We want to bid on the grid operators' next tender: a wheeled robot that patrols high-voltage substations with nobody in the yard, reads gauges and finds hot joints. They buy by public tender, score every line of a compliance sheet and maintain the machines with their own fitters. So a tyre or battery has to be changed on site with hand tools. Plan on 120 a year.

It lives outdoors, IP55, on 48 V, with eight hours per charge when it stands at targets half the time. It should do 1.2 m/s, 15° ramps and 40 mm kerbs. The paths are 1.1 m wide and it has to turn round inside one. Keep it under 1.2 m tall wherever it is looking, and 60 kg. It must find its own way with nothing buried in the ground, and look in every direction, from 25° below level to 80° above. People will knock it: allow 100 N on the top, 50 N on an aerial tip and 150 N on the emergency stop. If it goes flat, one person must be able to push it aside. It charges itself at docks the sites already have: two contacts side by side, 26 mm apart, 200 mm above the ground, on an arm that stands out 150 mm and gives 5 A.

Build cost should stay under €25,000, and all tooling together under €60,000, because one lost tender would leave us with the moulds. We assemble here and have lathes, mills and a paint booth. Within reach are foundries, a forge, moulders, extruders, printing bureaus, sheet-metal and plastic-forming shops, gear cutters, a spring maker and a board assembler. Send me a concept you'd stand behind in front of their engineers.

---

**Turning round inside a 1.1 m path**

I carry 70 kg through the sums, above the 60 kg asked, until there are parts to weigh. That is 687 N, or 172 N on each of four wheels. I want no suspension to maintain, so on rough ground the robot will sometimes stand on two diagonal wheels, and one wheel then carries 344 N.

A 15° ramp takes 178 N, and 2% rolling resistance adds 14 N. On a 260 mm tyre that is 192 × 0.13 / 4 = 6.2 N m per wheel. A 40 mm kerb puts the wheel's load 94 mm behind the edge: 172 × 0.094 = 16 N m for a moment.

Skid steering is the cheapest layout. To spin on the spot with a friction of 0.8, though, it would need about 13 N m at every wheel on every turn, and it would plough up gravel. Car-type steering at 35° needs a circle of about 2 m. So each wheel is driven and steered on its own, through ±95°. With a track of 410 and a wheelbase of 440, the bumper's corners sweep a circle of about 900 mm.

A motor in the body would have to drive down through the steering axis, with a bevel pair at the bottom. A hub motor avoids that. I choose a 48 V, 200 W outer-rotor motor with 7 N m continuous and 18 N m peak. At 620°/s it gives 1.4 m/s. Each wheel has a 15 N m power-off brake, and the four hold 4 × 15 / 0.13 = 460 N against the ramp's 178 N.

The steering axis passes through the tyre's middle. Turning a standing wheel under 344 N, with a friction of 0.8 and a mean patch radius of 25 mm, takes 7 N m. A 100 W servo with a 25:1 planetary gearbox and a 2:1 spur pair gives 10 N m continuous and 25 N m peak. At the peak the teeth carry 25 / 0.03 = 833 N, and the pinion's bending stress is 833 / (14 × 1.5 × 0.32) = 124 MPa, which is modest for 42CrMo4. The servo stands 45 mm inboard because the wheel's cable needs the steering shaft's bore. The cable's free length is 560 mm, so full lock twists it by 170° per metre. Two angular contact bearings, back to back, carry the leg. A 200 N side force at the floor loads each with about 200 × 0.34 / 0.064 = 1.1 kN.

**Cameras above, lidar all round**

To find its way without markers it needs a lidar that sees all round. On top of the head, the lidar would swing with the cameras. On the nose, it would see only half the yard. I put it on the deck and carry the head on a neck that arches over it. The neck's two rear legs each hide about 27° of the lidar's view. Two range sensors in the tail watch close behind.

Inside those legs stand two 20 mm aluminium columns, 102 long. With the cameras straight up, a push of 100 N at the top of the head acts 500 mm above the deck plate. That makes 50 N m, or 25 N m per column and 33 MPa. Each column's M8 screw must clamp with 25 / 0.0029 = 8.6 kN to keep its foot closed.

Pan and tilt use the same gearbox, which saves a second set of parts: a stepper, a 2:1 belt and a worm with a 50-tooth bronze wheel, 100:1 in all, rated at 3 N m. If a 2.6 kg head had its centre of mass 60 mm off the axis, it would ask for 1.5 N m. A spur gearbox would need a brake to hold the aim. The worm's lead angle of 4.8° locks while friction stays above 0.084, and greased bronze isn't far above that. If the head sinks when a stop cuts the power, which is to be tested, the tilt motor needs a brake. A slip ring lets the pan turn without end.

**A narrow keel between steered wheels**

The base is one 6 mm laser-cut plate, drilled and tapped, and the rest is built up on it. The battery hangs underneath in a sheet-metal belly. Steered tyres sweep to 75 mm from the centre line, so below 229 mm the belly narrows to a keel 70 wide, which leaves 40 mm each side. The keel also brings the charging plates down to 200 mm. They lie 242 mm behind the middle, and the switch knobs on the tail reach 369 mm, so the dock's arm must reach 127 mm; it has 150.

The battery holds 48 V × 30 Ah = 1,440 Wh. I allow 90 W standing and 195 W driving. Then 85% of a charge lasts 1,224 / 142.5 = 8.6 hours.

**Covers on a €60,000 tooling budget**

Injection moulds for a body 520 mm wide would take most of that money. The roof, nose and two side shells are therefore vacuum formed in ABS with 3 mm walls, on cheap formers, with 3° of draft, and painted. The head's shells have seams, collars and screw bosses that forming can't give. At 120 sets they are printed in nylon powder and painted. Only four small pieces get moulds: wheel cap, cap insert, neck cover and the band below it. They are in ASA, which stands sunlight unpainted.

Sponge strips close the shell joints. Lip seals close the steering shafts, axles and pan post, and an O-ring closes each hub.

**Stopping it, and moving it when it's dead**

With a stop button only on the back of the neck, someone in front would have to reach round it. So one sits on the back and one on the front, both 705 mm up. The front is round, and two printed pads give that button and its nut flat seats. Either button opens two contactors in series and drops the brakes, while computer and cameras stay on. A key button in the tail lifts the brakes from a small backup supply, only while it is held.

**Building and opening it**

The base plate takes the steering units, electronics and pillars. Then come the deck with the lidar, the nose, and the roof, which presses on the nose's seal. Legs and wheels follow, then belly, neck and head. The two side shells go on last, so they come off first and open the drives, boards and fuses with the neck in place.

For a tyre, the fitter takes off the wheel cap (three screws) and a bead ring (six screws). The tyre slides off outboard and the motor stays closed. The belly hangs on four studs in keyholes while its eight screws are out, so nobody has to hold the battery while undoing them. First the right side shell comes off (four screws), and the battery's and dock's cables are unplugged inside.

**Against the brief**

- Turning inside 1.1 m: met, about 900 mm.
- Height under 1.2 m: met, 1,041 mm with the cameras straight up.
- Mass of 60 kg: missed. My estimate is 68 kg, still to be weighed. Wheels and legs make up about 30 kg of it, which is the price of steering and driving every wheel. 8 kg must still come off, and smaller motors alone can't do it, as all four weigh 6.4 kg. Would 68 kg shut us out of the tender, or only cost points?
- 1.2 m/s: met, 1.4 m/s. 15° ramp: met on an even surface, 6.2 N m of 7.
- 40 mm kerb: taken square on, the torque is there, 16 N m of 18. Grip is to be tested, and so is a kerb taken at an angle, where one wheel can carry twice the load. That needs 344 × 0.094 = 32 N m, so the software turns the robot square to each kerb first.
- 48 V: met. Eight hours: 8.6 by calculation with a new battery; the power draw is to be tested. Age or cold need take only 7% to miss it, so a larger battery or a lower draw must be worked out.
- View: endless pan and 30° down to 90° up meet the angles. Looking down to the rear, the aerial tips can enter a wide picture, and beyond 14° down an aerial can block a lens, so they must be shortened or moved.
- Gauges and hot joints: zoom camera and thermal imager provided; the distance they can read from is to be tested.
- Finding its way: to be tested, with the two lidar shadows.
- IP55: to be tested. The many sponge joints are the weak spot.
- 100 N on the head: missed. The columns hold by calculation, once a torque is set for their screws, and the plates are to be tested, but the push can make 16 N m at the tilt axis, which is rated at 3. Both drives need a slip clutch at the output. Its room and its slip torque have still to be worked out. The tilt's stop pin must then hold the push: at 6 mm it would bend with about 350 MPa, near a soft dowel's yield, so it must be thicker. As the encoders sit on the motors, the robot will aim afresh at a known gauge after a slip.
- 50 N on an aerial and 150 N on either stop button: to be tested, since all of them end in plastic covers.
- Stop by hand: provided, from behind and from the front.
- Pushing it when flat: provided; the effort is to be tested, above all when the wheels have stopped at different angles. With every wheel at 45° it would take 0.8 × 687 × 0.71 = 390 N, too much for one person, so the robot sets its wheels straight before the battery runs out. It then rolls only ahead or back, and a sideways push would take 0.8 × 687 = 550 N, so whether the dead steering can be turned by hand is to be tested too. If not, each unit needs a hand release.
- Dock: contact spacing, height and reach met. Whether the docks' heads fit between the guide cheeks, 49 mm apart at the plates, and over the rib that stands 9 mm proud between the plates, is to be tested. A full charge at 5 A takes at least six hours, and nearly ten while the robot draws its 90 W.
- Tyre and battery with hand tools: provided. Pulling the tyre off a rim that stretches it by 3 mm is to be tested.
- 120 a year: suits the processes chosen.
- Build cost and tooling: not costed. Formed and printed covers, four small moulds and one gearbox used twice serve them. Both must be priced against €25,000 and €60,000 before we bid.

The model that follows has neither the 8 kg taken off nor the slip clutches, the thicker stop pin, the changed aerials and the larger battery or lower draw. All must be in before release.

design.py (build123d, millimetres) builds the pieces and their assembly, and ends with product, the parts list, where each made piece names the folder of its shop programs. Its other words: bodies: what moves as one, the first standing still; joins: how the copies of a body hold; joints: a tree, each at 0 in the pose drawn; flexible: thin and springy; couples: gears, screws, belts and cables; rolls: how it runs on the floor; cables: drawn only; order: each copy with the way it comes from, and how far; show: about six seconds of the product at work; along: threaded on before the wire is fixed; yearly: how many are made in a year; spec: the ratings, loads, sizes and flows of such a product; drives: what moves each axis; tools: tool points with their payload. Part 1 of 5:

FILE: design.py
"""Four-wheel-steered substation inspection robot. Its sizes count with the front at -Y and its left at +X; STAND turns it into the shop's frame."""
import functools
import math
from collections import defaultdict

from build123d import *


# ---------------------------------------------------------------- axes
TRACK, WHEELBASE, TYRE_D, TYRE_W = 410, 440, 260, 70
AXLE_Z = TYRE_D / 2
FRONT_STEERED, HEAD_DIPPED = 7, 5
PAN_Y, TILT_Z = 5, 882
STEER_RANGE, TILT_DOWN, TILT_UP = 95, 30, 90
STAND = Rot(0, 0, -90)

# ---------------------------------------------------------------- body shells
WALL, DRAFT = 3, 3
SKIRT_Z, WALL_TOP = 305, 560
HALF_WIDTH, WIDEST_Y, SIDE_R = 260, -35, 4200
NOSE_Y, TAIL_Y, TAIL_R = -430, 347, 42
LEDGE_IN, LEDGE_UP = 6, 12
TAIL_LEAN, UPPER_TAIL_Y = 14, 364
SHOULDER_R = 26
ROOF = [(-440, 437), (-366, 463), (-289, 486), (-189, 507), (-46, 526), (100, 534), (226, 536), (400, 534)]
CREASE = [(-440, 314), (-372, 317), (-315, 327), (-239, 346), (-132, 372), (-20, 388), (100, 396), (300, 400), (400, 400)]
SEAM = [(-440, 384), (-341, 412), (-272, 430), (-167, 451), (-57, 466), (90, 477), (262, 483), (330, 483), (400, 483)]
SEAM_GAP = 5
SEAL_SQUEEZE, TAIL_GAP, TAIL_STRIP = 2, 4, 5.5
CHEEK = [(-341, 410), (-360, 400), (-371, 380), (-368, 348), (-358, 327), (-366, 318), (-367, 300)]
BROW = [(0, -396), (60, -385), (102, -360), (205, -359), (228, -350), (238, -341)]
BROW_TRIM, CHEEK_TRIM_D, CHEEK_TRIM_PROUD = 8, 6, 2
DECK_Z, DECK_W, DECK_FRONT, DECK_BACK, DECK_R, DECK_DRAFT = 548, 204, -196, 156, 30, 10
FASCIA_BACK, FASCIA_PLAY, FASCIA_DROP, FASCIA_EDGE_R, FASCIA_NOSE_R = -335, 2, 9, 21, 42
NOSE_SEAL_W, BROW_SEAL_W, BROW_SQUEEZE, CHEEK_TAPE_W, CHEEK_TAPE_T, CORNER_STRIP = 6, 8, 2.5, 5, 3, 3.5
FACE_Y, FACE_Z, FACE_LEAN = -382, 373, 19
LIP_Y, LIP_Z, LIP_R, LIP_COVE_R = -381, 322, 7, 6
PANEL_W, PANEL_H, PANEL_R, PANEL_T = 160, 48, 6, 2
POCKET_X, POCKET_Z, POCKET_W, POCKET_H = 196, 369, 22, 56
ANTENNA_X, ANTENNA_Y, ANTENNA_Z, ANTENNA_D, ANTENNA_TOP = 137, 250, 536, 24, 816
ANTENNA_BAR, ANTENNA_STUD = (360, 52, 3), 16

# ---------------------------------------------------------------- neck
NECK_W, NECK_FRONT_Y, NECK_BACK_Y = 177, -62, 78
MOULD_DRAFT = 1  # the neck's walls lean
SLOT_TOP, BAND_TOP, NECK_EDGE_R = 620, 636, 15
NECK_TOP, NECK_SLOPE = 759, 5
LAP_H, LAP_IN, LAP_PLAY = 6, 1.4, 0.2  # the neck cover laps over a tongue on the red band
STOP_BUTTON_Z = 705
STOP_PAD_D, STOP_PAD_T = 34, (1.5, 3)  # outside and inside the neck's round front, where they give a stop button and its nut flat seats
NECK_LEG_W, NECK_LEG_Y = 50, 44
INSIDE_R = WALL / 2  # in the mouldings' inside corners
TRIM_GATE, TRIM_GATE_PAD_D = (81, 51.5), 9  # the trim is gated on a pad inside its left foot, clear of the foam
COVER_GATE_RELIEF = (12, 0.8)  # the cover is gated in the middle of its rear rim, and the trim's shoulder clears the vestige
LIDAR_Y, LIDAR_D, LIDAR_H = -48, 103, 72
LIDAR_WAY_D, LIDAR_SEAL_T = 108, 3.5
POST_D = 60

# ---------------------------------------------------------------- head, about the tilt axis
HEAD_PROFILE = [(-170, 41), (-136, 57), (-100, 71), (-50, 83), (0, 87), (66, 63), (96, 0), (66, -63), (0, -88), (-50, -82), (-100, -67), (-128, -57), (-160, -44)]
HEAD_FACE_Y, HEAD_FACE_LEAN, HEAD_EDGE_R = -143, 7, 18
HEAD_SIDE_X, HEAD_TAPER, HEAD_DOME, HEAD_DOME_Y = 119, 0.12, 32, -30
NAPE_Y, DOME_RINGS, DOME_FULLNESS = max(y for y, _ in HEAD_PROFILE), (0, 14, 28, 42, 55, 67, 77, 85), 0.85
EYE_X, EYE_Y, EYE_D = 85, -136, 70
BEZEL_W, BEZEL_H, BEZEL_R, BEZEL_BOW = 86, 94, 13, 3.5
LAMP_Z, LAMP_Y, LAMP_WELL_D, HOOD_Y, HOOD_R = 56, -118, 54, -129, 36
HOOD_EDGE_R, HOOD_BLEND_R = 4, 8
SLOT_W, SLOT_AHEAD, SLOT_BEHIND = 76, 42, 92
HEAD_WALL, HEAD_WEB, BEZEL_BACK, GLASS_T = 1.8, 1.2, -131, 3
FOAM_T, FOAM_GAP = 1.5, 1  # foam tape, free and squeezed
BEZEL_GAP = 2
BEZEL_SEAT_W, BEZEL_SEAT_T, BEZEL_TAPE, VENT = 3, 1.6, (3, 4), (75, 0, -85)
WIPER_Y, WIPER_T, WIPER_ELBOW, WIPER_SWEEP = -150, 6, (-36, -27), 32
WIPER_SCREWS, WIPER_PRESS, WIPER_FLAT = [(-17, -10), (17, -10)], 0.3, 2.3
# The wiper's leaf is bent 7 degrees further than it sits: 4.9 at the blade and 0.8 N, which 0.75 of stray or wear changes by 15%.
LEAF_L, LEAF_W, LEAF_T, LEAF_END, LEAF_BEND_X, LEAF_BEND_R, LEAF_ANGLE, LEAF_FREE, LEAF_SCREWS = 47, 8, 0.3, 4, 7.5, 1.5, 4, 7, [(-3, 0), (3, 0)]
BLADE_L, BLADE_SPINE, BLADE_LIP_T, SADDLE_T, BLADE_PIN_Z, BLADE_PIN_D = 34, 3, 1.2, 4, 6.2, 1.4
SIDE_SCREWS, SCREW_WELL_D = [(145, -112), (146, -42), (127, 50)], 6.2
WELL_LIPS = [(-51, -8), (-51, 3), (-53, 23)]  # height and heading of the 1 mm land that ends the lip of each screw's well in place of a feather edge
NAPE_SCREWS = [(x, 90.5) for x in (-94, -56, 56, 94)]
# The level seams: a tongue on the upper shell pilots in a groove of the lower one, and squeezes the sponge cord there by a quarter, more than the prints stray
GROOVE_W, GROOVE_DEPTH, GROOVE_IN, TONGUE_T, TONGUE_DEPTH, SEAM_BAND_H = 3, 4, 2.8, 1.4, 1, 5.2
SEAM_LINES = {"Face": [(5.6, -139.8), (31, -139.8), (35, -133), (40.4, -133)], "Temple": [(129.4, -134.5), (131.2, -132.7), (131.2, -127.5), (136.6, -127.5), (136.6, -131.2)],
              "Nape": [(40.7, 79), (40.7, 85), (111, 80.5), (111, 84.2)]}
SEAM_BANDS = [((0, 40), (-150, -137)), ((27, 40), (-150, -129)), ((128, 140), (-150, -124.6)), ((104, 116), (77.6, 100)), ((SLOT_W / 2, 44), (77.6, 89))]
# The side seams: the domes lap over a collar on the grey shells, and their screws draw a land onto the sponge ring round it
DOME_LAND_IN, COLLAR_L, RING_T, RING_SQUEEZE, RING_END_PLAY = 9, 5, 5, 1.7, 0.6
HOOK_FLOOR, HOOK_WALL = 5.6, ((140, 143.5), (-136.5, -133))  # under the hooks of the domes' groove, and beside the front one
COLLAR_IN = DOME_LAND_IN + RING_T - RING_SQUEEZE
SHIELD_R, SHIELD_W, SHIELD_GAP, SLOT_LAND, SLOT_SEAL_T = 77, 88, 2.5, 4, 3.5
CARRIER_X, CARRIER_T, CARRIER_PILOT, CARRIER_PCD = 109, 6, 12, 21
CARRIER_DOWEL_D, CARRIER_DOWEL_IN = 4, 7
CARRIER_DOWEL_SLOT = (5, CARRIER_DOWEL_D + 0.02)  # it points at the pilot, so the dowel only clocks the carrier
CARRIER_SHELL_SCREWS = [(y, z) for z in (-48, 48) for y in (-99, -46)]
TAB_Y, TAB_Z, TAB_T, TAB_ARCH = (-110, -38), 41, 3.5, (40, 140, 14)
SHELF_X, SHELF_DROP = CARRIER_X + CARRIER_T + TAB_T, 55
CAMERA_SCREWS, CAMERA_FLANK = [(-100, -20), (-100, 20), (-50, 0)], 2 * EYE_X - CARRIER_X
HEAD_BOARD, HEAD_BOARD_X = [(-107, -26), (-66, -26), (-44, -8), (-44, 8), (-66, 26), (-107, 26)], 4 - CAMERA_FLANK
HEAD_PLUGS = {"bus": (-62, -8), "lamp": (-88, 21), "wiper": (-88, -21)}
# The head board's cable makes one loose turn round the tilt shaft, which closes to radius 22 looking straight up and opens to 30 looking down
COIL_R, COIL_X, COIL_PITCH = 28, -76, 10

# ---------------------------------------------------------------- frame
PLATE_T, BASE_Z = 6, 308
FLOOR_Z = BASE_Z + PLATE_T
FLOOR_IN, FLOOR_STRIP, NOSE_STRIP, FLOOR_FRONT, TONGUE_W, TONGUE_Y = 7, 5, 3, -333, 476, -343
DECK_PLATE_Z, NECK_PLATE_Z = DECK_Z - WALL - FOAM_GAP - PLATE_T, 646
PILLAR_D, PILLARS = 18, [(x, y) for x in (-76, 76) for y in (-150, 120)]
COLUMN_D, COLUMNS = 20, [(-68, 61), (68, 61)]
DECK_SCREWS = [(x, y) for x in (-50, 50) for y in (-172, 132)]
NECK_CABLE_WAYS = [(-50, 61), (50, 61)]
NECK_SLOTS = [((x - math.copysign(7, x), y), (x, y)) for x, y in COLUMNS]
LIDAR_PINS, LIDAR_PIN_DEPTH, LIDAR_CABLE = [(-44.45, LIDAR_Y), (44.45, LIDAR_Y)], 3.5, (0, LIDAR_Y + 32)
TRIM_POSTS = [(-48, -112), (48, -112), (-74, 24), (74, 24)]
NECK_COVER_SCREWS, PAN_SEAL_Z = [(x, NECK_PLATE_Z + PLATE_T / 2) for x in (-40, 0, 40)], 745
PAN_CABLE_WAY = (58, 34)
GROMMET_SQUEEZE, GROMMET_PCD, CHARGER_WIRE_PCD = 0.3, 5.2, 8
SHELL_BLOCK_YS, BLOCK_SCREW_IN, FASCIA_BLOCKS = (-292, -8, 284), 17, [(-140, -330), (140, -330)]
# Eight posts tie the roof to the base plate, by blocks that are bonded under its brow, flanks and tail. They hold its seals squeezed.
ROOF_POST_D, ROOF_POST_THREAD, SHORT_POST, LONG_POST = 8, 12, 127, 178
FLANK_POSTS, BROW_POST, TAIL_POST = [(-278, SHORT_POST), (50, LONG_POST)], (70, -322), (140, 290)
BATTERY_CABLE_WAY, KEEL_CABLE_WAY = (0, 198), (-28, 198)
RELEASE_BUTTON, MAIN_SWITCH, TAIL_SENSOR = (90, 348), (-90, 348), (165, 348)
SWITCH_HOLE, SWITCH_L, STOP_BUTTON_L, SENSOR_HOLE = 22.3, 48, 38, 14.2
# where the bought boxes stand on the base plate: x, y, and length, width and height
BOXES = {"Motor drive": ([(x, y) for x in (182, -182) for y in (-98, 98)], (70, 104, 34)), "Computer": ([(0, -252)], (190, 120, 54)),
         "Converter 24 V": ([(-70, -92)], (74, 60, 30)), "Converter 12 V": ([(70, -92)], (74, 60, 30)), "Inertial unit": ([(0, -22)], (40, 36, 16)),
         "Ethernet switch": ([(-82, 14)], (76, 66, 26)), "Radio bridge": ([(82, 14)], (76, 66, 26)),
         "Fuse block": ([(0, -157)], (90, 44, 30)), "Contactor": ([(-26, 122), (-72, 172)], (40, 44, 52)), "Safety relay": ([(0, 58)], (84, 30, 52)), "Brake release unit": ([(26, 124)], (40, 70, 76))}
EAR, EAR_T = 12, 2
POWER_BOARD, POWER_BOARD_AT, BOARD_T, BOARD_LIFT = (200, 90), (25, 256), 1.6, 8
POWER_BOARD_HOLES = [(x, y) for x in (-95, -32, 32, 95) for y in (-40, 40)]
POWER_PLUGS = {"battery": (-86, 22), "main switch": (-46, 22), "first contactor": (-4, 22), "second contactor": (20, 22), "charger": (-57, -28), "Converter 24 V": (-24, -28), "Converter 12 V": (-10, -28),
               "front right": (44, -28), "rear right": (58, -28), "front left": (72, -28), "rear left": (86, -28), "monitor": (-80, -38), "coil supply": (15, -29), "coil": (28, -29)}

# ---------------------------------------------------------------- belly
BELLY_W, BELLY_L, BELLY_Z, KEEL_W, KEEL_Z, BELLY_FLANGE, SHEET_T = 180, 450, 229, 70, 155, 20, 2
BELLY_TOP, DRAIN_D = BASE_Z - FOAM_GAP, 5
DRAIN_Z = KEEL_Z + SHEET_T + DRAIN_D / 2
BELLY_SCREWS, BELLY_HOLE = [(x, y) for x in (-101, 101) for y in (-165, -55, 55, 165)], 6
# The belly hangs on four studs until its screws are in; its keyholes open both ways, as one piece serves for both sides
BELLY_STUDS, STUD_D, STUD_L, STUD_HEAD, KEYHOLE_SLIDE = [(x, y) for x in (-101, 101) for y in (-138, 138)], 6, 6, (10, 4.5), 14
BATTERY, BATTERY_PLUG = (166, 340, 66), 5
BATTERY_SCREWS = [(x, y) for x in (-62, 62) for y in (-179, 179)]
CHARGER_Z, CHARGER_SCREWS, CONTACT_X, CONTACT_T = 200, [(0, -29), (0, 29)], 13, 5
DOCK_CHEEK, DOCK_RIB, DOCK_GUIDE_L = [(24.5, 14), (30, 14), (47.5, 34), (42, 34), (24.5, 18)], [(2.4, 14), (2.4, 21), (0.6, 26)], 62
PROBE_AT, PROBE_D, PROBE_Z = (200, -8), 50, 244

# ---------------------------------------------------------------- steering unit, from the top of the base plate; +X is outboard
GEAR_M, GEAR_TEETH, PINION_TEETH, GEAR_BACKLASH = 1.5, 40, 20, 0.08
PINION_X = -GEAR_M * (GEAR_TEETH + PINION_TEETH) / 2
CASE_X, CASE_W, CASE_H, LID_H = (-70, 36), 80, 33, 15
LID_TOP = CASE_H + LID_H
CASE_SPIGOT_D, CHAMBER_D, CHAMBER_Z, PINION_WELL_D = 62, 65, 16, 36
PINION_BEARING, PINION_HUB_D, PINION_SEAT_D, PINION_SHOULDER_D = (17, 26, 5), 17.012, 25.99, 23.5  # hub m5, seat M7
PINION_FOOT = CHAMBER_Z - PINION_BEARING[2]
BIG_BEARING, BIG_SEAT_D, BIG_SHOULDER_D, LOWER_BEARING_Z = (25, 47, 12), 46.98, 41, 2  # seat N7
DOWEL_TIGHT, DOWEL_FREE = 4.98, 5.03
CASE_SCREWS = [(x, s * y) for x, y in ((14, 34), (-60, 31)) for s in (-1, 1)]
CASE_DOWELS = [(-30, -32), (-30, 32)]
STOP_R, STOP_D, STOP_TIGHT, STOP_BEYOND, FLAG_W, FLAG_R, HOME_SCREW = 31.5, 8, 7.97, 2, 13, 35, (30, 9)
SERVO_PILOT_D, SERVO_PCD = 26, 34
GEAR_Z, GEAR_W, NUT_H, FLAG_T = 18, 14, 7, 3
# The shim on the gear's hub is chosen after measuring hub and housing, so that the nut preloads the two bearings by 0.01 to 0.02.
UPPER_BEARING_Z, PRELOAD_SHIM = LID_TOP - BIG_BEARING[2], 0.5
GEAR_HUB_TOP = UPPER_BEARING_Z - PRELOAD_SHIM
SERVO_SHOULDER, PINION_END_PLAY = 6, 1
PINION_TOP = LID_TOP - SERVO_SHOULDER - PINION_END_PLAY
STEER_FLANGE_PCD, ARM_DOWELS = 44, [(0, -22), (0, 22)]
# turned outlines: diameter, height, and a chamfer where there is one
STEER_SHAFT = [(14.2, -17, 1), (29.96, -17, 0.5), (29.96, -14), (60, -14, 0.5), (60, -8, 0.5), (30, -8), (30, 2, 0.5), (25, 2), (25, 45), (22.6, 45), (22.6, 48), (25, 48), (25, 67, 1.2), (14.2, 67, 1)]
STEER_GEAR = [(25.03, 14, 0.5), (36, 14, 0.5), (36, GEAR_Z), (63, GEAR_Z), (63, GEAR_Z + GEAR_W), (36, GEAR_Z + GEAR_W), (36, GEAR_HUB_TOP, 0.5), (25.03, GEAR_HUB_TOP, 0.5)]
PINION_FACE = (GEAR_Z - 0.5, GEAR_Z + GEAR_W + 0.5)
PINION = [(10, PINION_FOOT, 0.4), (PINION_HUB_D, PINION_FOOT, 0.4), (PINION_HUB_D, CHAMBER_Z), (19.5, CHAMBER_Z), (19.5, PINION_FACE[0]), *[(33, z) for z in PINION_FACE], (17, PINION_FACE[1]), (17, PINION_TOP, 0.4), (10, PINION_TOP, 0.4)]

# ---------------------------------------------------------------- leg, from the floor under the steering axis
LEG_W, ARM_Z, ARM_TOP, ARM_ROOT = 64, 273, 300, -58
LEG_IN, LEG_OUT, LEG_FOOT_OUT, LEG_TAPER = -88, -46, -62, (176, 262)
ARM_SCREWS, ARM_SET_Z, ARM_GROOVE_Z = [(y, z) for y in (-14, 14) for z in (280, 293)], 290, 277
LEG_COVER_SCREWS, LEG_COVER_T = [(y, z) for y in (-25, 25) for z in (176, 290)], 2
CABLE_WAY_W, CABLE_WAY_DEPTH, LEG_POCKET = 12, 19, (44, 182, 268)
LEG_CABLE_X, LEG_PLUG_Z, LEG_PLUG_D, LEG_PLUG_L = LEG_IN + 9, 222, 15, 28
BRAKE_PCD, BRAKE_HUB_PCD, BRAKE_CABLE_Z, BRAKE_CABLE_WAY = 46, 66, AXLE_Z + 24, 10

# ---------------------------------------------------------------- wheel, along its axle from the tyre's middle
# A shim behind the axle's shoulder sets the brake's gap, and a thinner one takes up its wear
BRAKE_D, BRAKE_GAP, BRAKE_SHIM, BRAKE_SEAT_Z, BRAKE_SPRING_T, ARMATURE_T = 80, 0.3, 0.5, -33, 0.5, 4.5
ARMATURE_BACK, AXLE_SHOULDER = BRAKE_SEAT_Z - BRAKE_SPRING_T, LEG_FOOT_OUT + BRAKE_SHIM
BRAKE_SLEEVE = [(BRAKE_D + 0.1, LEG_FOOT_OUT, 0.4), (84, LEG_FOOT_OUT, 0.4), (84, -28.5, 0.6), (BRAKE_D + 0.1, -28.5, 0.4)]
AXLE_BORE, AXLE_BORE_END = 10, -74
# The bearings' outer rings turn with the wheel and are pressed in. The inner rings stand still and slide on to their shoulders (g6, with anti-fretting paste), so no press force passes the balls
AXLE_SEAT_D = 24.99
AXLE = [(0, -116), (16, -116, 1.2), (16, -89), (13.6, -89), (13.6, -86), (19.97, -86, 0.5), (19.97, AXLE_SHOULDER), (AXLE_SEAT_D, AXLE_SHOULDER, 0.5), (AXLE_SEAT_D, -23), (32, -23, 0.3), (32, -6, 0.3),
        (28, -6), (28, 23, 0.5), (AXLE_SEAT_D, 23), (AXLE_SEAT_D, 35, 0.5), (AXLE_BORE, 35, 0.5), (AXLE_BORE, AXLE_BORE_END), (0, AXLE_BORE_END - 0.18 * AXLE_BORE)]
AXLE_KEYS, AXLE_SLOTS, AXLE_SLOT_W, AXLE_SLOT_FLOOR = (-74, 4), [(-93, 61), (-14.5, 15)], 8, 2
AXLE_CAP_D, AXLE_CAP_END = 54, (58, -116)
AXLE_CAP = [(0, -124), (AXLE_CAP_END[0], -124, 1.5), (*AXLE_CAP_END, 0.5), (AXLE_CAP_D, AXLE_CAP_END[1]), (AXLE_CAP_D, LEG_IN, 0.5), (49, LEG_IN), (49, -100), (16, -100), (16, -117), (14.5, -117), (14.5, -121), (0, -121)]
HUB_GROOVE_D, HUB_GROOVE_Z, HUB_CORD = 151.6, (-21, -19), 1.5
BEAD_RING_D, BEAD_RING_Z, BEAD_RING_T = (150.4, 182), 23, 4
RIM = [(0, 46), (58, 46, 0.5), (58, 28), (150, 28, 0.5), (150, BEAD_RING_Z), (170, BEAD_RING_Z, 1.5), (170, -23, 1), (154, -23, 1), (154, 13), (150, 13), (150, 15), (140, 23),
       (BIG_SEAT_D, 23, 0.5), (BIG_SEAT_D, 35), (41, 35), (41, 36.5), (0, 36.5)]
MOTOR_COVER = [(27, -44), (42, -44, 0.5), (42, -38), (53, -38, 0.5), (53, BRAKE_SEAT_Z), (78, BRAKE_SEAT_Z, 0.5), (78, -27), (178, -27, 0.5), (178, -23), (153.95, -23),
               (153.95, HUB_GROOVE_Z[0]), *[(HUB_GROOVE_D, z) for z in HUB_GROOVE_Z], (153.95, HUB_GROOVE_Z[1]), (153.95, -17, 0.5), (147, -17), (147, -23),
               (BIG_SEAT_D, -23, 0.5), (BIG_SEAT_D, -35), (41, -35), (41, -35.5), (35, -35.5), (35, -42.5), (27, -42.5)]
COVER_PCD, COVER_SCREWS, CAP_PCD = 162, 6, 42
CAP_D, CAP_Z, CAP_BEVEL, CAP_WALL = 184, (29, 46, 50), (13, 10), 3
INSERT_W, INSERT_FROM, INSERT_T, INSERT_PROUD, INSERT_BEVEL = 23, 52, 1, 1.2, 0.9
TREAD_BLOCKS, TREAD_DEPTH = 36, 3
# The hub motor. Its magnets' flux returns through their steel band alone, as the rim is aluminium
STATOR_TEETH, MAGNETS, MAGNET_BAND_D, MAGNET_T, AIR_GAP, WINDING_FOOT_R = 27, 30, (147, 153.95), 1.9, 1.1, 51
MAGNET_R = MAGNET_BAND_D[0] / 2 - MAGNET_T
STATOR_R = MAGNET_R - AIR_GAP
HALL_BOARD_R, HALL_BOARD_ARC, HALL_BOARD_Z = (28, 72), 100, -17.6
HALL_BOARD_HOLES, HALL_BOARD_PLUG = [(38, -24), (38, 24)], (48, 0)

# ---------------------------------------------------------------- worm drive of pan and tilt: Z is the output, X the worm
WORM_M, WHEEL_TEETH, WORM_PITCH_D, WORM_Y, WORM_BACKLASH = 1, 50, 12, 31.09, 0.02
WORM_ANGLE = math.degrees(math.asin(WORM_M / WORM_PITCH_D))
WORM_LEAD = round(math.pi * WORM_M / math.cos(math.radians(WORM_ANGLE)), 3)
WHEEL_LEAD = round(2 * math.pi * (WORM_Y - WORM_PITCH_D / 2) / math.tan(math.radians(WORM_ANGLE)))
WORM_BOX = ((-36, 36), (-36, 44), (-20, 12))
WORM_CHAMBER_D, WORM_BORE_D, THIN_BEARING, THIN_SHOULDER_D = 55, 15, (30, 42, 7), 38
THIN_SEAT_D, NEAR_SEAT_D = 41.98, 18.99  # N7
# The near bearing is self-aligning and takes the thrust both ways: the motor plate holds its outer ring, and a nut clamps pulley, spacer and inner ring to the worm.
# The far bearing floats in a slot, where a plunger swings the worm up to 0.5 into the wheel: that takes out the play and follows 0.33 of bedding in and wear.
NEAR_BEARING, NEAR_BEARING_X = (6, 19, 6), 30
FAR_SEAT_D, FAR_FLOAT, FAR_BEARING_X, FAR_RELIEF_D, WAVE_SPRING_H, PLUNGER_L, PLUNGER_PIN = 13.02, (-0.9, 0.1), -27, 9, 0.6, 14, 1
WORM_TIP_D, WORM_ROOT_D, WORM_HALF_L = 13.4, 8.8, 13  # both tips clear their roots over the whole swing
WORM_RELIEF_D, WORM_RELIEF, WORM_END = 4.7, (52.5, 54.5), 64
PLUNGER_X = FAR_BEARING_X + 2.5
# Two dowels under the case locate the pan drive on its plate, and stop a pin in the tilt shaft just beyond its range.
CASE_PIN_D, CASE_PIN_R, CASE_PIN_IN, TILT_PIN_Z, TILT_PIN_FOOT = 6, 28, 8, -24, 3
CASE_PIN_FREE, CASE_PIN_SLOT_L = CASE_PIN_D + 0.03, 7  # in the plate one dowel has a hole, and the other a slot that points at it
CASE_PIN_SPREAD = (TILT_UP + TILT_DOWN) / 2 + STOP_BEYOND + math.degrees(math.asin(CASE_PIN_D / CASE_PIN_R))
TILT_PIN_ANGLE = -90 - (TILT_UP - TILT_DOWN) / 2
WORM_LID_PCD, WORM_LID_ANGLES = 62, (30, 150, 270)
WORM_FOOT_SCREWS = [(x, y) for x in (-29, 29) for y in (-29, 16)]
WORM_END_SCREWS = [(y, z) for y in (-16, 16) for z in (-7, 7)]
MOTOR_PLATE_T, MOTOR_PLATE_SCREWS = 3, [(14, -13), (14, 6), (38, -15)]
STEPPER_AT, STEPPER_W, STEPPER_L, STEPPER_HOLES = (39, 38.7), 42, 34, [(x, y) for x in (-15.5, 15.5) for y in (-15.5, 15.5)]  # NEMA 17
STEPPER_BOARD_Z, STEPPER_PLUGS = -STEPPER_L - 4, {"bus": (-17, 0), "motor": (0, 16.5)}
BELT_X, BELT_W, BELT_SET, PULLEY_TEETH, PULLEY_HUB, PULLEY_FLANGE = 48, 6, (-0.6, 1), (20, 40), 8, 1.5
WORM = [(0, FAR_BEARING_X), (6, FAR_BEARING_X, 0.4), (6, -22), (8, -22), (8, -WORM_HALF_L), (WORM_TIP_D, -WORM_HALF_L, 1.5), (WORM_TIP_D, WORM_HALF_L, 1.5), (8, WORM_HALF_L), (8, NEAR_BEARING_X), (6, NEAR_BEARING_X),
        (6, WORM_RELIEF[0]), *[(WORM_RELIEF_D, z) for z in WORM_RELIEF], (6, WORM_RELIEF[1]), (6, WORM_END, 0.7), (0, WORM_END)]
WORM_WHEEL = [(30.03, -8, 0.3), (37, -8, 0.3), (37, -5), (52.17, -5), (52.17, 5), (37, 5), (37, 8, 0.3), (30.03, 8, 0.3)]
WORM_LID = [(THIN_SEAT_D, 8, 0.4), (54.96, 8, 0.4), (54.96, 12), (71, 12, 0.3), (71, 17, 0.3), (THIN_SHOULDER_D, 17), (THIN_SHOULDER_D, 15), (THIN_SEAT_D, 15)]
CLIP_GROOVE_D, CLIP_GROOVE_Z = 29.2, (-16.6, -15)  # for a snap ring SW 30
CLIP_GROOVE = [(30, CLIP_GROOVE_Z[0]), *[(CLIP_GROOVE_D, z) for z in CLIP_GROOVE_Z], (30, CLIP_GROOVE_Z[1])]
PAN_Z = NECK_PLATE_Z + PLATE_T - WORM_BOX[2][0]
POST_Z, POST_TOP, POST_BORE, POST_SCREW_Z, POST_CABLE_Z = 768, TILT_Z + WORM_BOX[0][0], 48, 778, TILT_Z - 53
MAST_PLUG_Z, MAST_PLUG_D, MAST_PLUG_L, MAST_SOCKET_L = POST_Z + 20, 20, 16, 20
PAN_SHAFT = [(23, -19, 0.3), (30, -19, 0.5), *CLIP_GROOVE, (30, 15), (34, 15), (34, 73), (POST_D, 73, 0.5), (POST_D, POST_Z - PAN_Z, 0.5), (47.96, POST_Z - PAN_Z), (47.96, MAST_PLUG_Z - PAN_Z, 1), (23, MAST_PLUG_Z - PAN_Z, 1)]
POST = [(0, POST_TOP), (POST_D, POST_TOP, 0.5), (POST_D, POST_Z, 0.5), (POST_BORE, POST_Z, 0.5), (POST_BORE, POST_TOP - 8), (0, POST_TOP - 8)]
POST_SCREW_ANGLES, DRIVE_PIN = (90, 210, 330), (-17, 0, 21)
TILT_SHAFT = [(0, -CARRIER_X - 5), (11.97, -CARRIER_X - 5, 0.5), (11.97, -CARRIER_X), (29.6, -CARRIER_X, 0.3), (29.6, -20), (30, -19), *CLIP_GROOVE, (30, 15), (34, 15), (34, CARRIER_X, 0.3),
              (11.97, CARRIER_X), (11.97, CARRIER_X + 5, 0.5), (0, CARRIER_X + 5)]
PILLAR = [(0, 0), (PILLAR_D, 0, 0.5), (PILLAR_D, DECK_PLATE_Z - FLOOR_Z, 0.5), (0, DECK_PLATE_Z - FLOOR_Z)]
COLUMN = [(0, 0), (COLUMN_D, 0, 0.5), (COLUMN_D, NECK_PLATE_Z - DECK_PLATE_Z - PLATE_T, 0.5), (0, NECK_PLATE_Z - DECK_PLATE_Z - PLATE_T)]

# ---------------------------------------------------------------- threads and keys
PITCH = {2.5: 0.45, 3: 0.5, 4: 0.7, 5: 0.8, 6: 1, 8: 1.25}
CLEAR = {2.5: 2.9, 3: 3.4, 4: 4.5, 5: 5.5, 6: 6.6, 8: 9}
KEYS = {3: (1.8, 1.4), 4: (2, 2.3), 6: (3.5, 2.8)}  # depth in the shaft and in the hub: DIN 6885, but the 4 mm key sits 0.5 higher to leave wall in the hollow pan shaft
UP, DOWN, EAST, WEST, AHEAD, BACK = (0, 0, 1), (0, 0, -1), (1, 0, 0), (-1, 0, 0), (0, -1, 0), (0, 1, 0)


# ================================================================ features
def tan(degrees):
    return math.tan(math.radians(degrees))


def polar(r, degrees):
    return r * math.cos(math.radians(degrees)), r * math.sin(math.radians(degrees))


def pcd(d, count, start=0):
    return [polar(d / 2, start + 360 * k / count) for k in range(count)]


def on_z(points, z):
    return [(x, y, z) for x, y in points]


def on_x(points, x):
    return [(x, y, z) for y, z in points]


def chamfered(profile):
    """A turned outline as (diameter, height) corners, with its chamfers."""
    points = []
    for before, (d, z, *size), after in zip(profile[-1:] + profile, profile, profile[1:] + profile[:1]):
        for other in (before, after) if size else ():
            share = size[0] / math.hypot((other[0] - d) / 2, other[1] - z)
            points.append((d + (other[0] - d) * share, z + (other[1] - z) * share))
        points += [] if size else [(d, z)]
    return points


def turned(profile, mode=Mode.ADD):
    revolve(Face(Wire.make_polygon([(d / 2, 0, z) for d, z in chamfered(profile)])), Axis.Z, mode=mode)


def block(x, y, z, mode=Mode.ADD):
    with Locations((min(x), min(y), min(z))):
        Box(*(abs(b - a) for a, b in (x, y, z)), align=Align.MIN, mode=mode)


def bosses(spots, way, d, length, mode=Mode.ADD):
    with Locations(*[Plane(spot, z_dir=way) for spot in spots]):
        Cylinder(d / 2, length, align=(Align.CENTER, Align.CENTER, Align.MIN), mode=mode)


def holes(spots, way, d, depth):
    bosses(spots, way, d, depth, Mode.SUBTRACT)


def cones(spots, way, d0, d1, length, mode=Mode.SUBTRACT):
    with Locations(*[Plane(spot, z_dir=way) for spot in spots]):
        Cone(d0 / 2, d1 / 2, length, align=(Align.CENTER, Align.CENTER, Align.MIN), mode=mode)


def pointed(spots, way, d, depth):
    """Blind holes that end in the drill's point."""
    holes(spots, way, d, depth)
    cones([Vector(spot) + Vector(way) * depth for spot in spots], way, d, 0, 0.3 * d)


def countersinks(spots, way, m):
    """Seats for ISO 10642 heads."""
    cones(spots, way, 2.24 * m, m, 0.62 * m)


def drilled_depth(m, depth):
    return depth + 2 * PITCH[m]


def tapped(spots, way, m, depth):
    """Blind threads, drilled two pitches deeper."""
    holes(spots, way, m, depth)
    holes(spots, way, m - PITCH[m], drilled_depth(m, depth))


def key_seat(d, z, width, length, depth=None, side=1):
    """A round-ended seat on the +X (or -X) side of a shaft."""
    with BuildSketch(Plane((side * (d / 2 - (depth or KEYS[width][0])), 0, z), x_dir=UP, z_dir=(side, 0, 0))) as seat:
        SlotOverall(length, width)
    extrude(seat.sketch, amount=d / 2, mode=Mode.SUBTRACT)


def keyway(d, width, z):
    block((0, d / 2 + KEYS[width][1]), (-width / 2, width / 2), z, Mode.SUBTRACT)


def is_corner(part, edge):
    """Whether the two faces meet at an angle there, and not in a blend."""
    first, second = (face.normal_at(edge @ 0.5) for face in part.faces() if edge in face.edges())
    return first.get_angle(second) > 5


def gear_face(module, teeth, backlash, helix=0):
    """Involute teeth of 20 degrees, one of them on +X."""
    stretch = 1 / math.cos(math.radians(helix))
    pitch_r, pressure = module * stretch * teeth / 2, math.atan(tan(20) * stretch)
    base_r, root_r, tip_r = pitch_r * math.cos(pressure), pitch_r - 1.25 * module, pitch_r + module
    involute = lambda r: math.tan(a := math.acos(min(base_r / r, 1))) - a
    half = lambda r: math.degrees((math.pi * module * stretch / 2 - backlash) / (2 * pitch_r) + involute(pitch_r) - involute(r))
    start_r, edges = max(base_r, root_r + 0.3 * module), []
    flank = [(r, half(r)) for r in (start_r, (start_r + tip_r) / 2, tip_r)]
    foot = (root_r, half(start_r) + math.degrees(0.22 * module / root_r))
    for k in range(teeth):
        at = lambda r, a, way=1: Vector(*polar(r, 360 * k / teeth + way * a))
        edges += [Edge.make_line(at(*foot, -1), at(*flank[0], -1)), Edge.make_three_point_arc(*(at(*p, -1) for p in flank)), Edge.make_line(at(*flank[2], -1), at(*flank[2])),
                  Edge.make_three_point_arc(*(at(*p) for p in flank[::-1])), Edge.make_line(at(*flank[0]), at(*foot)), Edge.make_line(at(*foot), at(root_r, 360 / teeth - foot[1]))]
    return Face(Wire(edges))


# ================================================================ outer forms
def curve(points, y):
    """Height at y on the smooth curve through (y, z) points."""
    k = min(max(sum(p[0] <= y for p in points) - 1, 0), len(points) - 2)
    slope = lambda i: (points[min(i + 1, len(points) - 1)][1] - points[max(i - 1, 0)][1]) / (points[min(i + 1, len(points) - 1)][0] - points[max(i - 1, 0)][0])
    (y0, z0), (y1, z1) = points[k], points[k + 1]
    h, t = y1 - y0, (y - y0) / (y1 - y0)
    return (1 + 2 * t) * (1 - t) ** 2 * z0 + t * (1 - t) ** 2 * h * slope(k) + t * t * (3 - 2 * t) * z1 + t * t * (t - 1) * h * slope(k + 1)


def side_x(y, inset):
    return HALF_WIDTH - SIDE_R + math.sqrt((SIDE_R - inset) ** 2 - (y - WIDEST_Y) ** 2)


def plan(z, inset, nose, tail, r):
    """The body's outline at height z, as eight edges: bowed sides, straight ends, round corners."""
    hub, right = Vector(HALF_WIDTH - SIDE_R, WIDEST_Y, z), []
    for y, way in ((nose + r, -1), (tail - r, 1)):
        centre = Vector(side_x(y, inset + r), y, z)
        out, end = (centre - hub).normalized(), Vector(0, way, 0)
        right += [centre + v * r for v in (end, (out + end).normalized(), out)][::-way]
    right.insert(3, Vector(side_x(WIDEST_Y, inset), WIDEST_Y, z))
    left = [Vector(-p.X, p.Y, z) for p in reversed(right)]
    arcs = lambda p: [Edge.make_three_point_arc(*p[k:k + 3]) for k in (0, 2, 4)]
    return [*arcs(right), Edge.make_line(right[-1], left[0]), *arcs(left), Edge.make_line(left[-1], right[0])]


def body_wall(inset, upper):
    """The outlines at the foot and the top of the skirt, or of the wall above the crease."""
    tail, lean = (UPPER_TAIL_Y, TAIL_LEAN) if upper else (TAIL_Y, DRAFT)
    rise = lambda z, angle: (z - SKIRT_Z) * tan(angle) + inset / math.cos(math.radians(angle))
    return [plan(z, rise(z, DRAFT) + LEDGE_IN * upper, NOSE_Y + rise(z, DRAFT), tail - rise(z, lean), TAIL_R - inset) for z in (SKIRT_Z, WALL_TOP)]


def ring(wall, height):
    """The line round a wall at height(y)."""
    edges = []
    for foot, top in zip(*wall):
        count, points = 20 if foot.length > 500 else 5, []
        for k in range(count):
            a, b = foot @ (k / (count - 1)), top @ (k / (count - 1))
            p = a
            for _ in range(4):
                p = a + (b - a) * ((height(p.Y) - a.Z) / (b.Z - a.Z))
            points.append(p)
        edges.append(Edge.make_spline(points, parameters=list(range(count))))
    return Wire(edges)


@functools.cache
def skirt_form(inset, foot, top):
    """The lower body with its side crease."""
    skirt, upper, drop = body_wall(inset, False), body_wall(inset, True), inset * tan(math.degrees(math.atan(LEDGE_IN / LEDGE_UP)) / 2)
    return Solid.make_loft([ring(skirt, lambda y: foot), ring(skirt, lambda y: curve(CREASE, y) - drop),
                            ring(upper, lambda y: curve(CREASE, y) + LEDGE_UP - drop), ring(upper, lambda y: top)], ruled=True)


@functools.cache
def below(points, drop=0):
    """All that lies under a side-view curve, lowered square to itself."""
    line = Edge.make_spline([Vector(-300, y, z) for y, z in points])
    spots = [line @ (k / 16) + Vector(1, 0, 0).cross(line % (k / 16)) * -drop for k in range(17)]
    corners = [spots[-1], Vector(-300, spots[-1].Y, 250), Vector(-300, spots[0].Y, 250), spots[0]]
    return Solid.extrude(Face(Wire([Edge.make_spline(spots), *(Edge.make_line(a, b) for a, b in zip(corners, corners[1:]))])), (600, 0, 0))


def upper_wall(inset, foot):
    """The body above the crease, open to the sky."""
    walls = body_wall(inset, True)
    return Solid.make_loft([Wire(walls[0]), Wire(walls[1])], ruled=True).split(Plane.XY.offset(foot))


@functools.cache
def roof_form(inset, drop, r, foot=390):
    """The upper body under its roof, with round shoulders."""
    with BuildPart() as form:
        add(upper_wall(inset, foot))
        add(below(tuple(ROOF), drop), mode=Mode.INTERSECT)
        fillet(form.faces().sort_by(Axis.Z)[-1].edges(), r)
    return form.part


@functools.cache
def cover_form(inset, foot=390):
    """The top cover: roof and raised deck."""
    depth, spread = 70, 70 * tan(DECK_DRAFT)
    side = inset * (1 / math.cos(math.radians(DECK_DRAFT)) - tan(DECK_DRAFT))
    with BuildPart() as deck:
        for z, grow in ((DECK_Z - inset - depth, spread - side), (DECK_Z - inset, -side)):
            with BuildSketch(Plane.XY.offset(z)):
                with Locations((0, (DECK_FRONT + DECK_BACK) / 2)):
                    RectangleRounded(DECK_W + 2 * grow, DECK_BACK - DECK_FRONT + 2 * grow, DECK_R + grow)
        loft(ruled=True)
        fillet(deck.edges().group_by(Axis.Z)[-1], 6 - inset)
    form = roof_form(inset, inset, SHOULDER_R - inset, foot).fuse(deck.part)
    round_the_foot = [e for e in form.edges() if abs(e.center().X) < DECK_W / 2 + spread and DECK_FRONT - spread < e.center().Y < DECK_BACK + spread and e.bounding_box().max.Z < DECK_Z - 8]
    return form.fillet(4 + inset, round_the_foot)


def behind_brow(ahead=0):
    """The plan of the top cover's front edge with its tongue, and all behind it."""
    p = [(x, y - ahead) for x, y in BROW]
    with BuildSketch(Plane.XY.offset(380)) as region:
        with BuildLine():
            ThreePointArc(*p[:3])
            Line(*p[2:4])
            ThreePointArc(*p[3:])
            Polyline(p[-1], (280, p[-1][1]), (280, 400), (0, 400), p[0])
        make_face()
        fillet(region.vertices().sort_by_distance(Vector(*p[2], 380))[0], 14)
        mirror(about=Plane.YZ)
    return Solid.extrude(region.sketch.face(), (0, 0, 200))


FACE = Plane((0, FACE_Y, FACE_Z), x_dir=(1, 0, 0), z_dir=(0, -math.cos(math.radians(FACE_LEAN)), -math.sin(math.radians(FACE_LEAN))))


def skirt_section(y, inset):
    """The left wall across the body at y, as (x, z): at the base plate, below and above the ledge, and at the seam."""
    crease = curve(CREASE, y) - inset * tan(math.degrees(math.atan(LEDGE_IN / LEDGE_UP)) / 2)
    return [(side_x(y, inset + ledge + (z - SKIRT_Z) * tan(DRAFT)), z) for z, ledge in ((BASE_Z, 0), (crease, 0), (crease + LEDGE_UP, LEDGE_IN), (SEAM[1][1], LEDGE_IN))]


@functools.cache
def fascia_form(inset, back=FASCIA_BACK):
    """The nose: a face that leans forward under a round brow, above a bumper lip."""
    face_y = lambda z: FACE_Y - (z - FACE_Z) * tan(FACE_LEAN) + inset / math.cos(math.radians(FACE_LEAN))
    roof_slope = (ROOF[2][1] - ROOF[0][1]) / (ROOF[2][0] - ROOF[0][0])
    top_z = lambda y: ROOF[1][1] + (y - ROOF[1][0]) * roof_slope - (FASCIA_DROP + 1 + inset) * math.hypot(1, roof_slope)
    floor_z = lambda y: SKIRT_Z + inset - (y - LIP_Y) * tan(DRAFT)
    lip_z = lambda y: LIP_Z - inset * 1.06 + (y - LIP_Y) * tan(20)
    peak = FACE_Z
    for _ in range(9):
        peak = top_z(face_y(peak))
    side, far = WALL + FASCIA_PLAY + inset, FASCIA_BACK + 45
    with BuildPart() as nose:
        with BuildSketch(Plane.YZ) as side_view:
            Polygon((face_y(SKIRT_Z + 1), SKIRT_Z + 1), (far, SKIRT_Z + 1), (far, top_z(far)), (face_y(peak), peak), align=None)
            fillet(side_view.vertices().sort_by(Axis.X)[0], FASCIA_NOSE_R - inset)
        extrude(amount=300, both=True)
        add(upper_wall(side, SKIRT_Z - 1), mode=Mode.INTERSECT)
        fillet([e for e in nose.edges() if abs(e.center().X) > 200 and e.center().Z > SKIRT_Z + 5 and e.center().Y < far - 1], FASCIA_EDGE_R - inset)
        split(bisect_by=Plane.XY.offset(LIP_Z - 6))
    with BuildPart() as lip:
        with BuildSketch(Plane.YZ) as side_view:
            y = LIP_Y + inset
            Polygon((y, floor_z(y)), (far, floor_z(far)), (far, lip_z(far)), (y, lip_z(y)), align=None)
            fillet(side_view.vertices().group_by(Axis.X)[0], LIP_R - inset)
        extrude(amount=300, both=True)
        walls = [plan(z, side + (z - SKIRT_Z) * tan(DRAFT), NOSE_Y, TAIL_Y, TAIL_R) for z in (290, 370)]
        add(Solid.make_loft([Wire(w) for w in walls], ruled=True), mode=Mode.INTERSECT)
        fillet([e for e in lip.edges() if abs(e.center().X) > 200 and e.center().Y < far - 1], LIP_R - 2 - inset)
        for way in (1, -1):  # its ends follow the skirt and its ledge
            (_, foot, top, _), (_, ahead, _, _) = ([Vector(way * x, y, z) for x, z in skirt_section(y, side)] for y in (FASCIA_BACK, CHEEK[-1][0]))
            split(bisect_by=Plane(foot, z_dir=(top - foot).cross(ahead - foot) * way), keep=Keep.BOTTOM)
    with BuildPart() as form:
        add([nose.part, lip.part])
        split(bisect_by=Plane.XZ.offset(-back))
        face_foot = form.edges().filter_by(Axis.X).sort_by_distance((0, face_y(LIP_Z + 5), LIP_Z + 5))[0]
        corners = [e for e in form.edges() if e.distance_to(face_foot) < 0.01 and abs(e.center().X) > face_foot.length / 2 + 2]
        fillet([face_foot, *corners], LIP_COVE_R + inset)
    return form.part


def neck_plan(inset):
    """The neck in plan: a round front and a square back."""
    r = NECK_W / 2 - inset
    with BuildSketch() as outline:
        with BuildLine():
            ThreePointArc((-r, NECK_FRONT_Y), (0, NECK_FRONT_Y - r), (r, NECK_FRONT_Y))
            Polyline((r, NECK_FRONT_Y), (r, NECK_BACK_Y - inset), (-r, NECK_BACK_Y - inset), (-r, NECK_FRONT_Y))
        make_face()
        fillet(outline.vertices().group_by(Axis.Y)[-1], max(NECK_EDGE_R + 2 - inset, 4))
    return outline.sketch


def neck_taper(inset, *heights):
    """The neck's wall, drafted both ways from the top of the red band."""
    return Solid.make_loft([neck_plan(inset + abs(z - BAND_TOP) * tan(MOULD_DRAFT)).wire().translate((0, 0, z)) for z in heights], ruled=True)


@functools.cache
def neck_form(inset):
    """The white neck, its top rising to the rear."""
    with BuildPart() as form:
        add(neck_taper(inset, BAND_TOP, BAND_TOP + 160))
        split(bisect_by=Plane((0, PAN_Y, NECK_TOP - inset), z_dir=(0, -tan(NECK_SLOPE), 1)), keep=Keep.BOTTOM)
        fillet(form.faces().sort_by(Axis.Z)[-1].edges(), NECK_EDGE_R - inset)
    return form.part


@functools.cache
def head_outline(inset):
    """The head from the side, in the YZ plane: an egg with a flat face that leans forward."""
    egg = Edge.make_spline([Vector(0, y, z) for y, z in HEAD_PROFILE])
    egg = Edge.make_spline([egg @ (k / 30) + (egg % (k / 30)).cross(Vector(1, 0, 0)) * inset for k in range(31)])
    face = Face(Wire([egg, Edge.make_line(egg @ 1, egg @ 0)]))
    face = face.split(Plane((0, HEAD_FACE_Y + inset, 0), z_dir=(0, 1, tan(HEAD_FACE_LEAN)))).face()
    return face.fillet_2d(HEAD_EDGE_R - inset, face.vertices().sort_by(Axis.Y)[:2]).outer_wire()


def head_side_x(y):
    return HEAD_SIDE_X - HEAD_TAPER * y

@functools.cache
def head_form(inset):
    """The grey middle of the head, with the hood over the lamp blended into it."""
    with BuildPart() as hood:
        for y, r in ((HOOD_Y + inset, HOOD_R), (-10, HOOD_R - 12)):
            with BuildSketch(Plane((0, y, LAMP_Z), x_dir=DOWN, z_dir=AHEAD)):
                Circle(r - inset)
        loft(ruled=True)
        fillet(hood.edges().filter_by(GeomType.CIRCLE).sort_by(Axis.Y)[0], HOOD_EDGE_R - inset)
    with BuildPart() as form:
        extrude(Face(head_outline(inset)), amount=160, both=True)
        for way in (1, -1):
            split(bisect_by=Plane((way * (HEAD_SIDE_X + inset), 0, 0), z_dir=(-way, -HEAD_TAPER, 0)))
        add(hood.part)
        fillet(form.edges(Select.NEW), HOOD_BLEND_R + inset)
    return form.part


@functools.cache
def head_side_form(inset):
    """The white dome on the head's left side."""
    outline = head_outline(inset)
    rim = [outline @ (k / 72) for k in range(72)]
    sections = []
    for angle in DOME_RINGS:
        size, rise = polar(1, angle)
        size, rise = size ** DOME_FULLNESS, rise * (HEAD_DOME - inset) - (angle == 0) * inset / 6
        spots = [(HEAD_DOME_Y + (p.Y - HEAD_DOME_Y) * size, p.Z * size) for p in rim]
        sections.append(Wire([Edge.make_spline([Vector(head_side_x(y) + rise, y, z) for y, z in spots], periodic=True, parameters=list(range(73)))]))
    return Solid.make_loft(sections)


# ================================================================ body shells
def tail_spot(x, z):
    """A point on the skirt's rear wall, and the way out of it."""
    return Plane((x, TAIL_Y - (z - SKIRT_Z) * tan(DRAFT), z), x_dir=EAST, z_dir=(0, 1, tan(DRAFT)))


def tail_holes(way):
    """For the switch and the range sensor in the tail of the left (1) or right (-1) half."""
    return [(tail_spot(*(RELEASE_BUTTON if way > 0 else MAIN_SWITCH)), SWITCH_HOLE), (tail_spot(way * TAIL_SENSOR[0], TAIL_SENSOR[1]), SENSOR_HOLE)]


def cheek_line():
    return Edge.make_spline([Vector(-300, y, z) for y, z in CHEEK])


@functools.cache
def lower_shell(way):
    """Each half comes off sideways, which opens the drives, boards and fuses with the neck in place."""
    with BuildPart() as shell:
        add(skirt_form(0, SKIRT_Z, 500))
        add(skirt_form(WALL, SKIRT_Z - 5, 505), mode=Mode.SUBTRACT)
        add(below(tuple(SEAM), SEAM_GAP / 2), mode=Mode.INTERSECT)
        with BuildSketch(Plane.YZ) as nose:
            with BuildLine():
                Spline(*CHEEK)
                Polyline(CHEEK[-1], (NOSE_Y - 20, CHEEK[-1][1]), (NOSE_Y - 20, 430), (CHEEK[0][0], 430), CHEEK[0])
            make_face()
        extrude(amount=300, both=True, mode=Mode.SUBTRACT)
        for spot, d in tail_holes(way):
            holes([spot.origin], -spot.z_dir, d, 2 * WALL)
        split(bisect_by=Plane((way * TAIL_GAP / 2, 0, 0), z_dir=(way, 0, 0)))
    return shell.part


def make_left_shell():
    return lower_shell(1)


def make_right_shell():
    return lower_shell(-1)


def cheek_trim(way):
    """The round bead on a shell's front edge, from the seam down to the bumper lip."""
    edge = [cheek_line() @ (k / 40) for k in range(1, 31)]
    path = Edge.make_spline([Vector(way * side_x(p.Y, LEDGE_IN + (p.Z - SKIRT_Z) * tan(DRAFT) + CHEEK_TRIM_D / 2 - CHEEK_TRIM_PROUD), p.Y, p.Z) for p in edge])
    with BuildPart() as bead:
        with BuildSketch(path ^ 0):
            Circle(CHEEK_TRIM_D / 2)
        sweep(path=path)
        add(lower_shell(way), mode=Mode.SUBTRACT)
    return bead.part


def make_antenna_bar():  # spreads a knock on the antennas over the roof
    with BuildPart() as bar:
        with BuildSketch():
            RectangleRounded(*ANTENNA_BAR[:2], 10)
        extrude(amount=ANTENNA_BAR[2])
        holes([(-ANTENNA_X, 0, 0), (ANTENNA_X, 0, 0)], UP, 16.5, ANTENNA_BAR[2])
    return bar.part


def make_top_cover():
    with BuildPart() as cover:
        add(cover_form(0))
        add(cover_form(WALL, 385), mode=Mode.SUBTRACT)
        add(below(tuple(SEAM), -SEAM_GAP / 2), mode=Mode.SUBTRACT)
        add(behind_brow(), mode=Mode.INTERSECT)
        holes([(0, LIDAR_Y, DECK_Z)], DOWN, LIDAR_WAY_D, 8)
        holes(on_z(DECK_SCREWS, DECK_Z), DOWN, 5, 8)
        holes([(x, ANTENNA_Y, DECK_Z) for x in (-ANTENNA_X, ANTENNA_X)], DOWN, 16.5, 25)
        with BuildSketch(Plane.XY.offset(DECK_Z)):
            for centre, end in NECK_SLOTS:
                SlotCenterPoint(centre, end, COLUMN_D + 2)
        extrude(amount=-8, mode=Mode.SUBTRACT)
    return cover.part


def make_shell_seal():
    with BuildPart() as seal:
        half = SEAM_GAP / 2
        for outer, inner, up, down in ((-0.6, WALL + 1, half, half), (WALL + 0.4, WALL + 2.4, half + 6, half + 6), (0.4, WALL - 0.4, 0, half + SEAL_SQUEEZE)):
            add(upper_wall(outer, 390).cut(upper_wall(inner, 385)).cut(below(tuple(SEAM), down)) & below(tuple(SEAM), -up))
        block((-300, 300), (NOSE_Y - 50, CHEEK[0][0]), (380, 500), Mode.SUBTRACT)
        for way in (1, -1):
            block((0, way * (side_x(FASCIA_BACK, LEDGE_IN + WALL + 6.1))), (NOSE_Y, FASCIA_BACK + 1), (380, 500), Mode.SUBTRACT)
    return seal.part


def make_brow_trim():
    with BuildPart() as trim:
        add(roof_form(0.2, 0.2, SHOULDER_R - 0.2))
        add(roof_form(WALL + FASCIA_PLAY - 0.2, FASCIA_DROP, FASCIA_EDGE_R, 385), mode=Mode.SUBTRACT)
        add(behind_brow(BROW_TRIM).cut(behind_brow()), mode=Mode.INTERSECT)
        split(bisect_by=Plane.XY.offset(SEAM[1][1] + SEAM_GAP / 2))
    return trim.part


def face_y(z, inset=0):
    return FACE_Y - (z - FACE_Z) * tan(FACE_LEAN) + inset / math.cos(math.radians(FACE_LEAN))


FASCIA_WINDOWS = [(0, FACE_Z, PANEL_W - 20, PANEL_H - 18), *[(x, POCKET_Z, POCKET_W, POCKET_H) for x in (-POCKET_X, POCKET_X)]]
WINDOW_R = 4


def make_fascia():
    with BuildPart() as fascia:
        add(fascia_form(0))
        add(fascia_form(WALL, FASCIA_BACK + 5), mode=Mode.SUBTRACT)
        with BuildSketch(Plane.XZ.offset(-FASCIA_BACK + 15)):
            for x, z, w, h in FASCIA_WINDOWS:
                with Locations((x, z)):
                    RectangleRounded(w, h, WINDOW_R)
        extrude(amount=60, mode=Mode.SUBTRACT)
    return fascia.part


def make_front_panel():
    with BuildPart() as panel:
        with BuildSketch():
            RectangleRounded(PANEL_W, PANEL_H, PANEL_R)
        extrude(amount=PANEL_T)
    return panel.part


def make_sensor_pocket():
    with BuildPart() as pocket:
        with BuildSketch(Plane.XZ.offset(-face_y(POCKET_Z) - 22)):
            with Locations((0, POCKET_Z)):
                RectangleRounded(POCKET_W - 0.8, POCKET_H - 0.8, WINDOW_R)
        extrude(amount=40)
        split(bisect_by=FACE, keep=Keep.BOTTOM)
        with BuildSketch(FACE.offset(-WALL - 0.1)):
            with Locations((0, POCKET_Z - FACE_Z - 1)):
                RectangleRounded(POCKET_W + 10, POCKET_H + 8, WINDOW_R)
        extrude(amount=-2)
        with BuildSketch(Plane.XZ.offset(-face_y(POCKET_Z) - 18)):
            with Locations((0, POCKET_Z)):
                RectangleRounded(POCKET_W - 4, POCKET_H - 4, WINDOW_R - 1.5)
        extrude(amount=40, mode=Mode.SUBTRACT)
        holes([(0, face_y(POCKET_Z) + 15, POCKET_Z)], BACK, SENSOR_HOLE, 10)
    return pocket.part


def make_shell_block():
    with BuildPart() as glued:
        with BuildSketch(Plane.XZ):
            Polygon((-8, 0), (BLOCK_SCREW_IN - 0.2, 0), (BLOCK_SCREW_IN - 0.2 - 13 * tan(DRAFT), 13), (-8, 13), align=None)
        extrude(amount=20, both=True)
        holes([(0, 0, 0)], UP, 5, 10)
    return glued.part


def make_fascia_block():  # its rib props the fascia's top against the brow seal
    y = FASCIA_BLOCKS[0][1]
    with BuildPart() as glued:
        with BuildSketch(Plane.YZ):
            Polygon((7, 13), (FASCIA_BACK - y - 1, 160), (-70, 160), (-70, 50), (-18, 13), align=None)
            with Locations((-28, 98)):
                SlotOverall(70, 30, rotation=90, mode=Mode.SUBTRACT)
        extrude(amount=2, both=True)
        add(fascia_form(WALL + 0.1, FASCIA_BACK + 20).translate((0, -y, -FLOOR_Z)), mode=Mode.INTERSECT)
        with BuildSketch(Plane.YZ):
            Polygon((7, 0), (7, 13), *[(face_y(z, WALL + 0.1) - y, z - FLOOR_Z) for z in (366, 338)], (-18, 0), align=None)
        extrude(amount=15, both=True)
        holes([(0, 0, 0)], UP, 5, 10)
    return glued.part


def under_roof(y, post):
    """The room inside the top cover, seen from the top of a post at y."""
    return roof_form(WALL + 0.1, WALL + 0.1, SHOULDER_R - WALL - 0.1).translate((0, -y, -FLOOR_Z - post))


def make_brow_block():
    with BuildPart() as glued:
        with BuildSketch(Plane.XZ):
            Polygon((-7, 0), (7, 0), (7, 14), (25, 28), (25, 40), (-25, 40), (-25, 28), (-7, 14), align=None)
        extrude(amount=9, both=True)
        add(under_roof(BROW_POST[1], SHORT_POST), mode=Mode.INTERSECT)
        holes([(0, 0, 0)], UP, 5, 10)
    return glued.part


def make_tail_block():  # fills the cover's shoulder
    with BuildPart() as glued:
        with BuildSketch(Plane.YZ):
            Polygon((-8, 0), (18, 0), (26, 4), (26, 45), (-8, 45), align=None)
        extrude(amount=10, both=True)
        add(under_roof(TAIL_POST[1], LONG_POST), mode=Mode.INTERSECT)
        holes([(0, 0, 0)], UP, 5, 10)
    return glued.part


# ================================================================ frame
def ears(name):
    """The two screw holes of a bought box, on its longer axis."""
    length, width, _ = BOXES[name][1]
    return [(s * (length + EAR) / 2, 0) if length > width else (0, s * (width + EAR) / 2) for s in (-1, 1)]


def block_inset(z):
    return WALL + (z - SKIRT_Z) * tan(DRAFT) + BLOCK_SCREW_IN


def on_flank(y, inset):
    return side_x(y, inset), y, math.degrees(math.asin((y - WIDEST_Y) / (SIDE_R - inset)))


def shell_blocks():
    """Place and heading of each block on the shell's halves: three along the side, and one under the switch."""
    inset = block_inset(FLOOR_Z)
    return [(s * x, y, 90 - s * (90 - angle)) for s in (1, -1) for x, y, angle in [*[on_flank(y, inset) for y in SHELL_BLOCK_YS], (RELEASE_BUTTON[0], TAIL_Y - inset, 90)]]
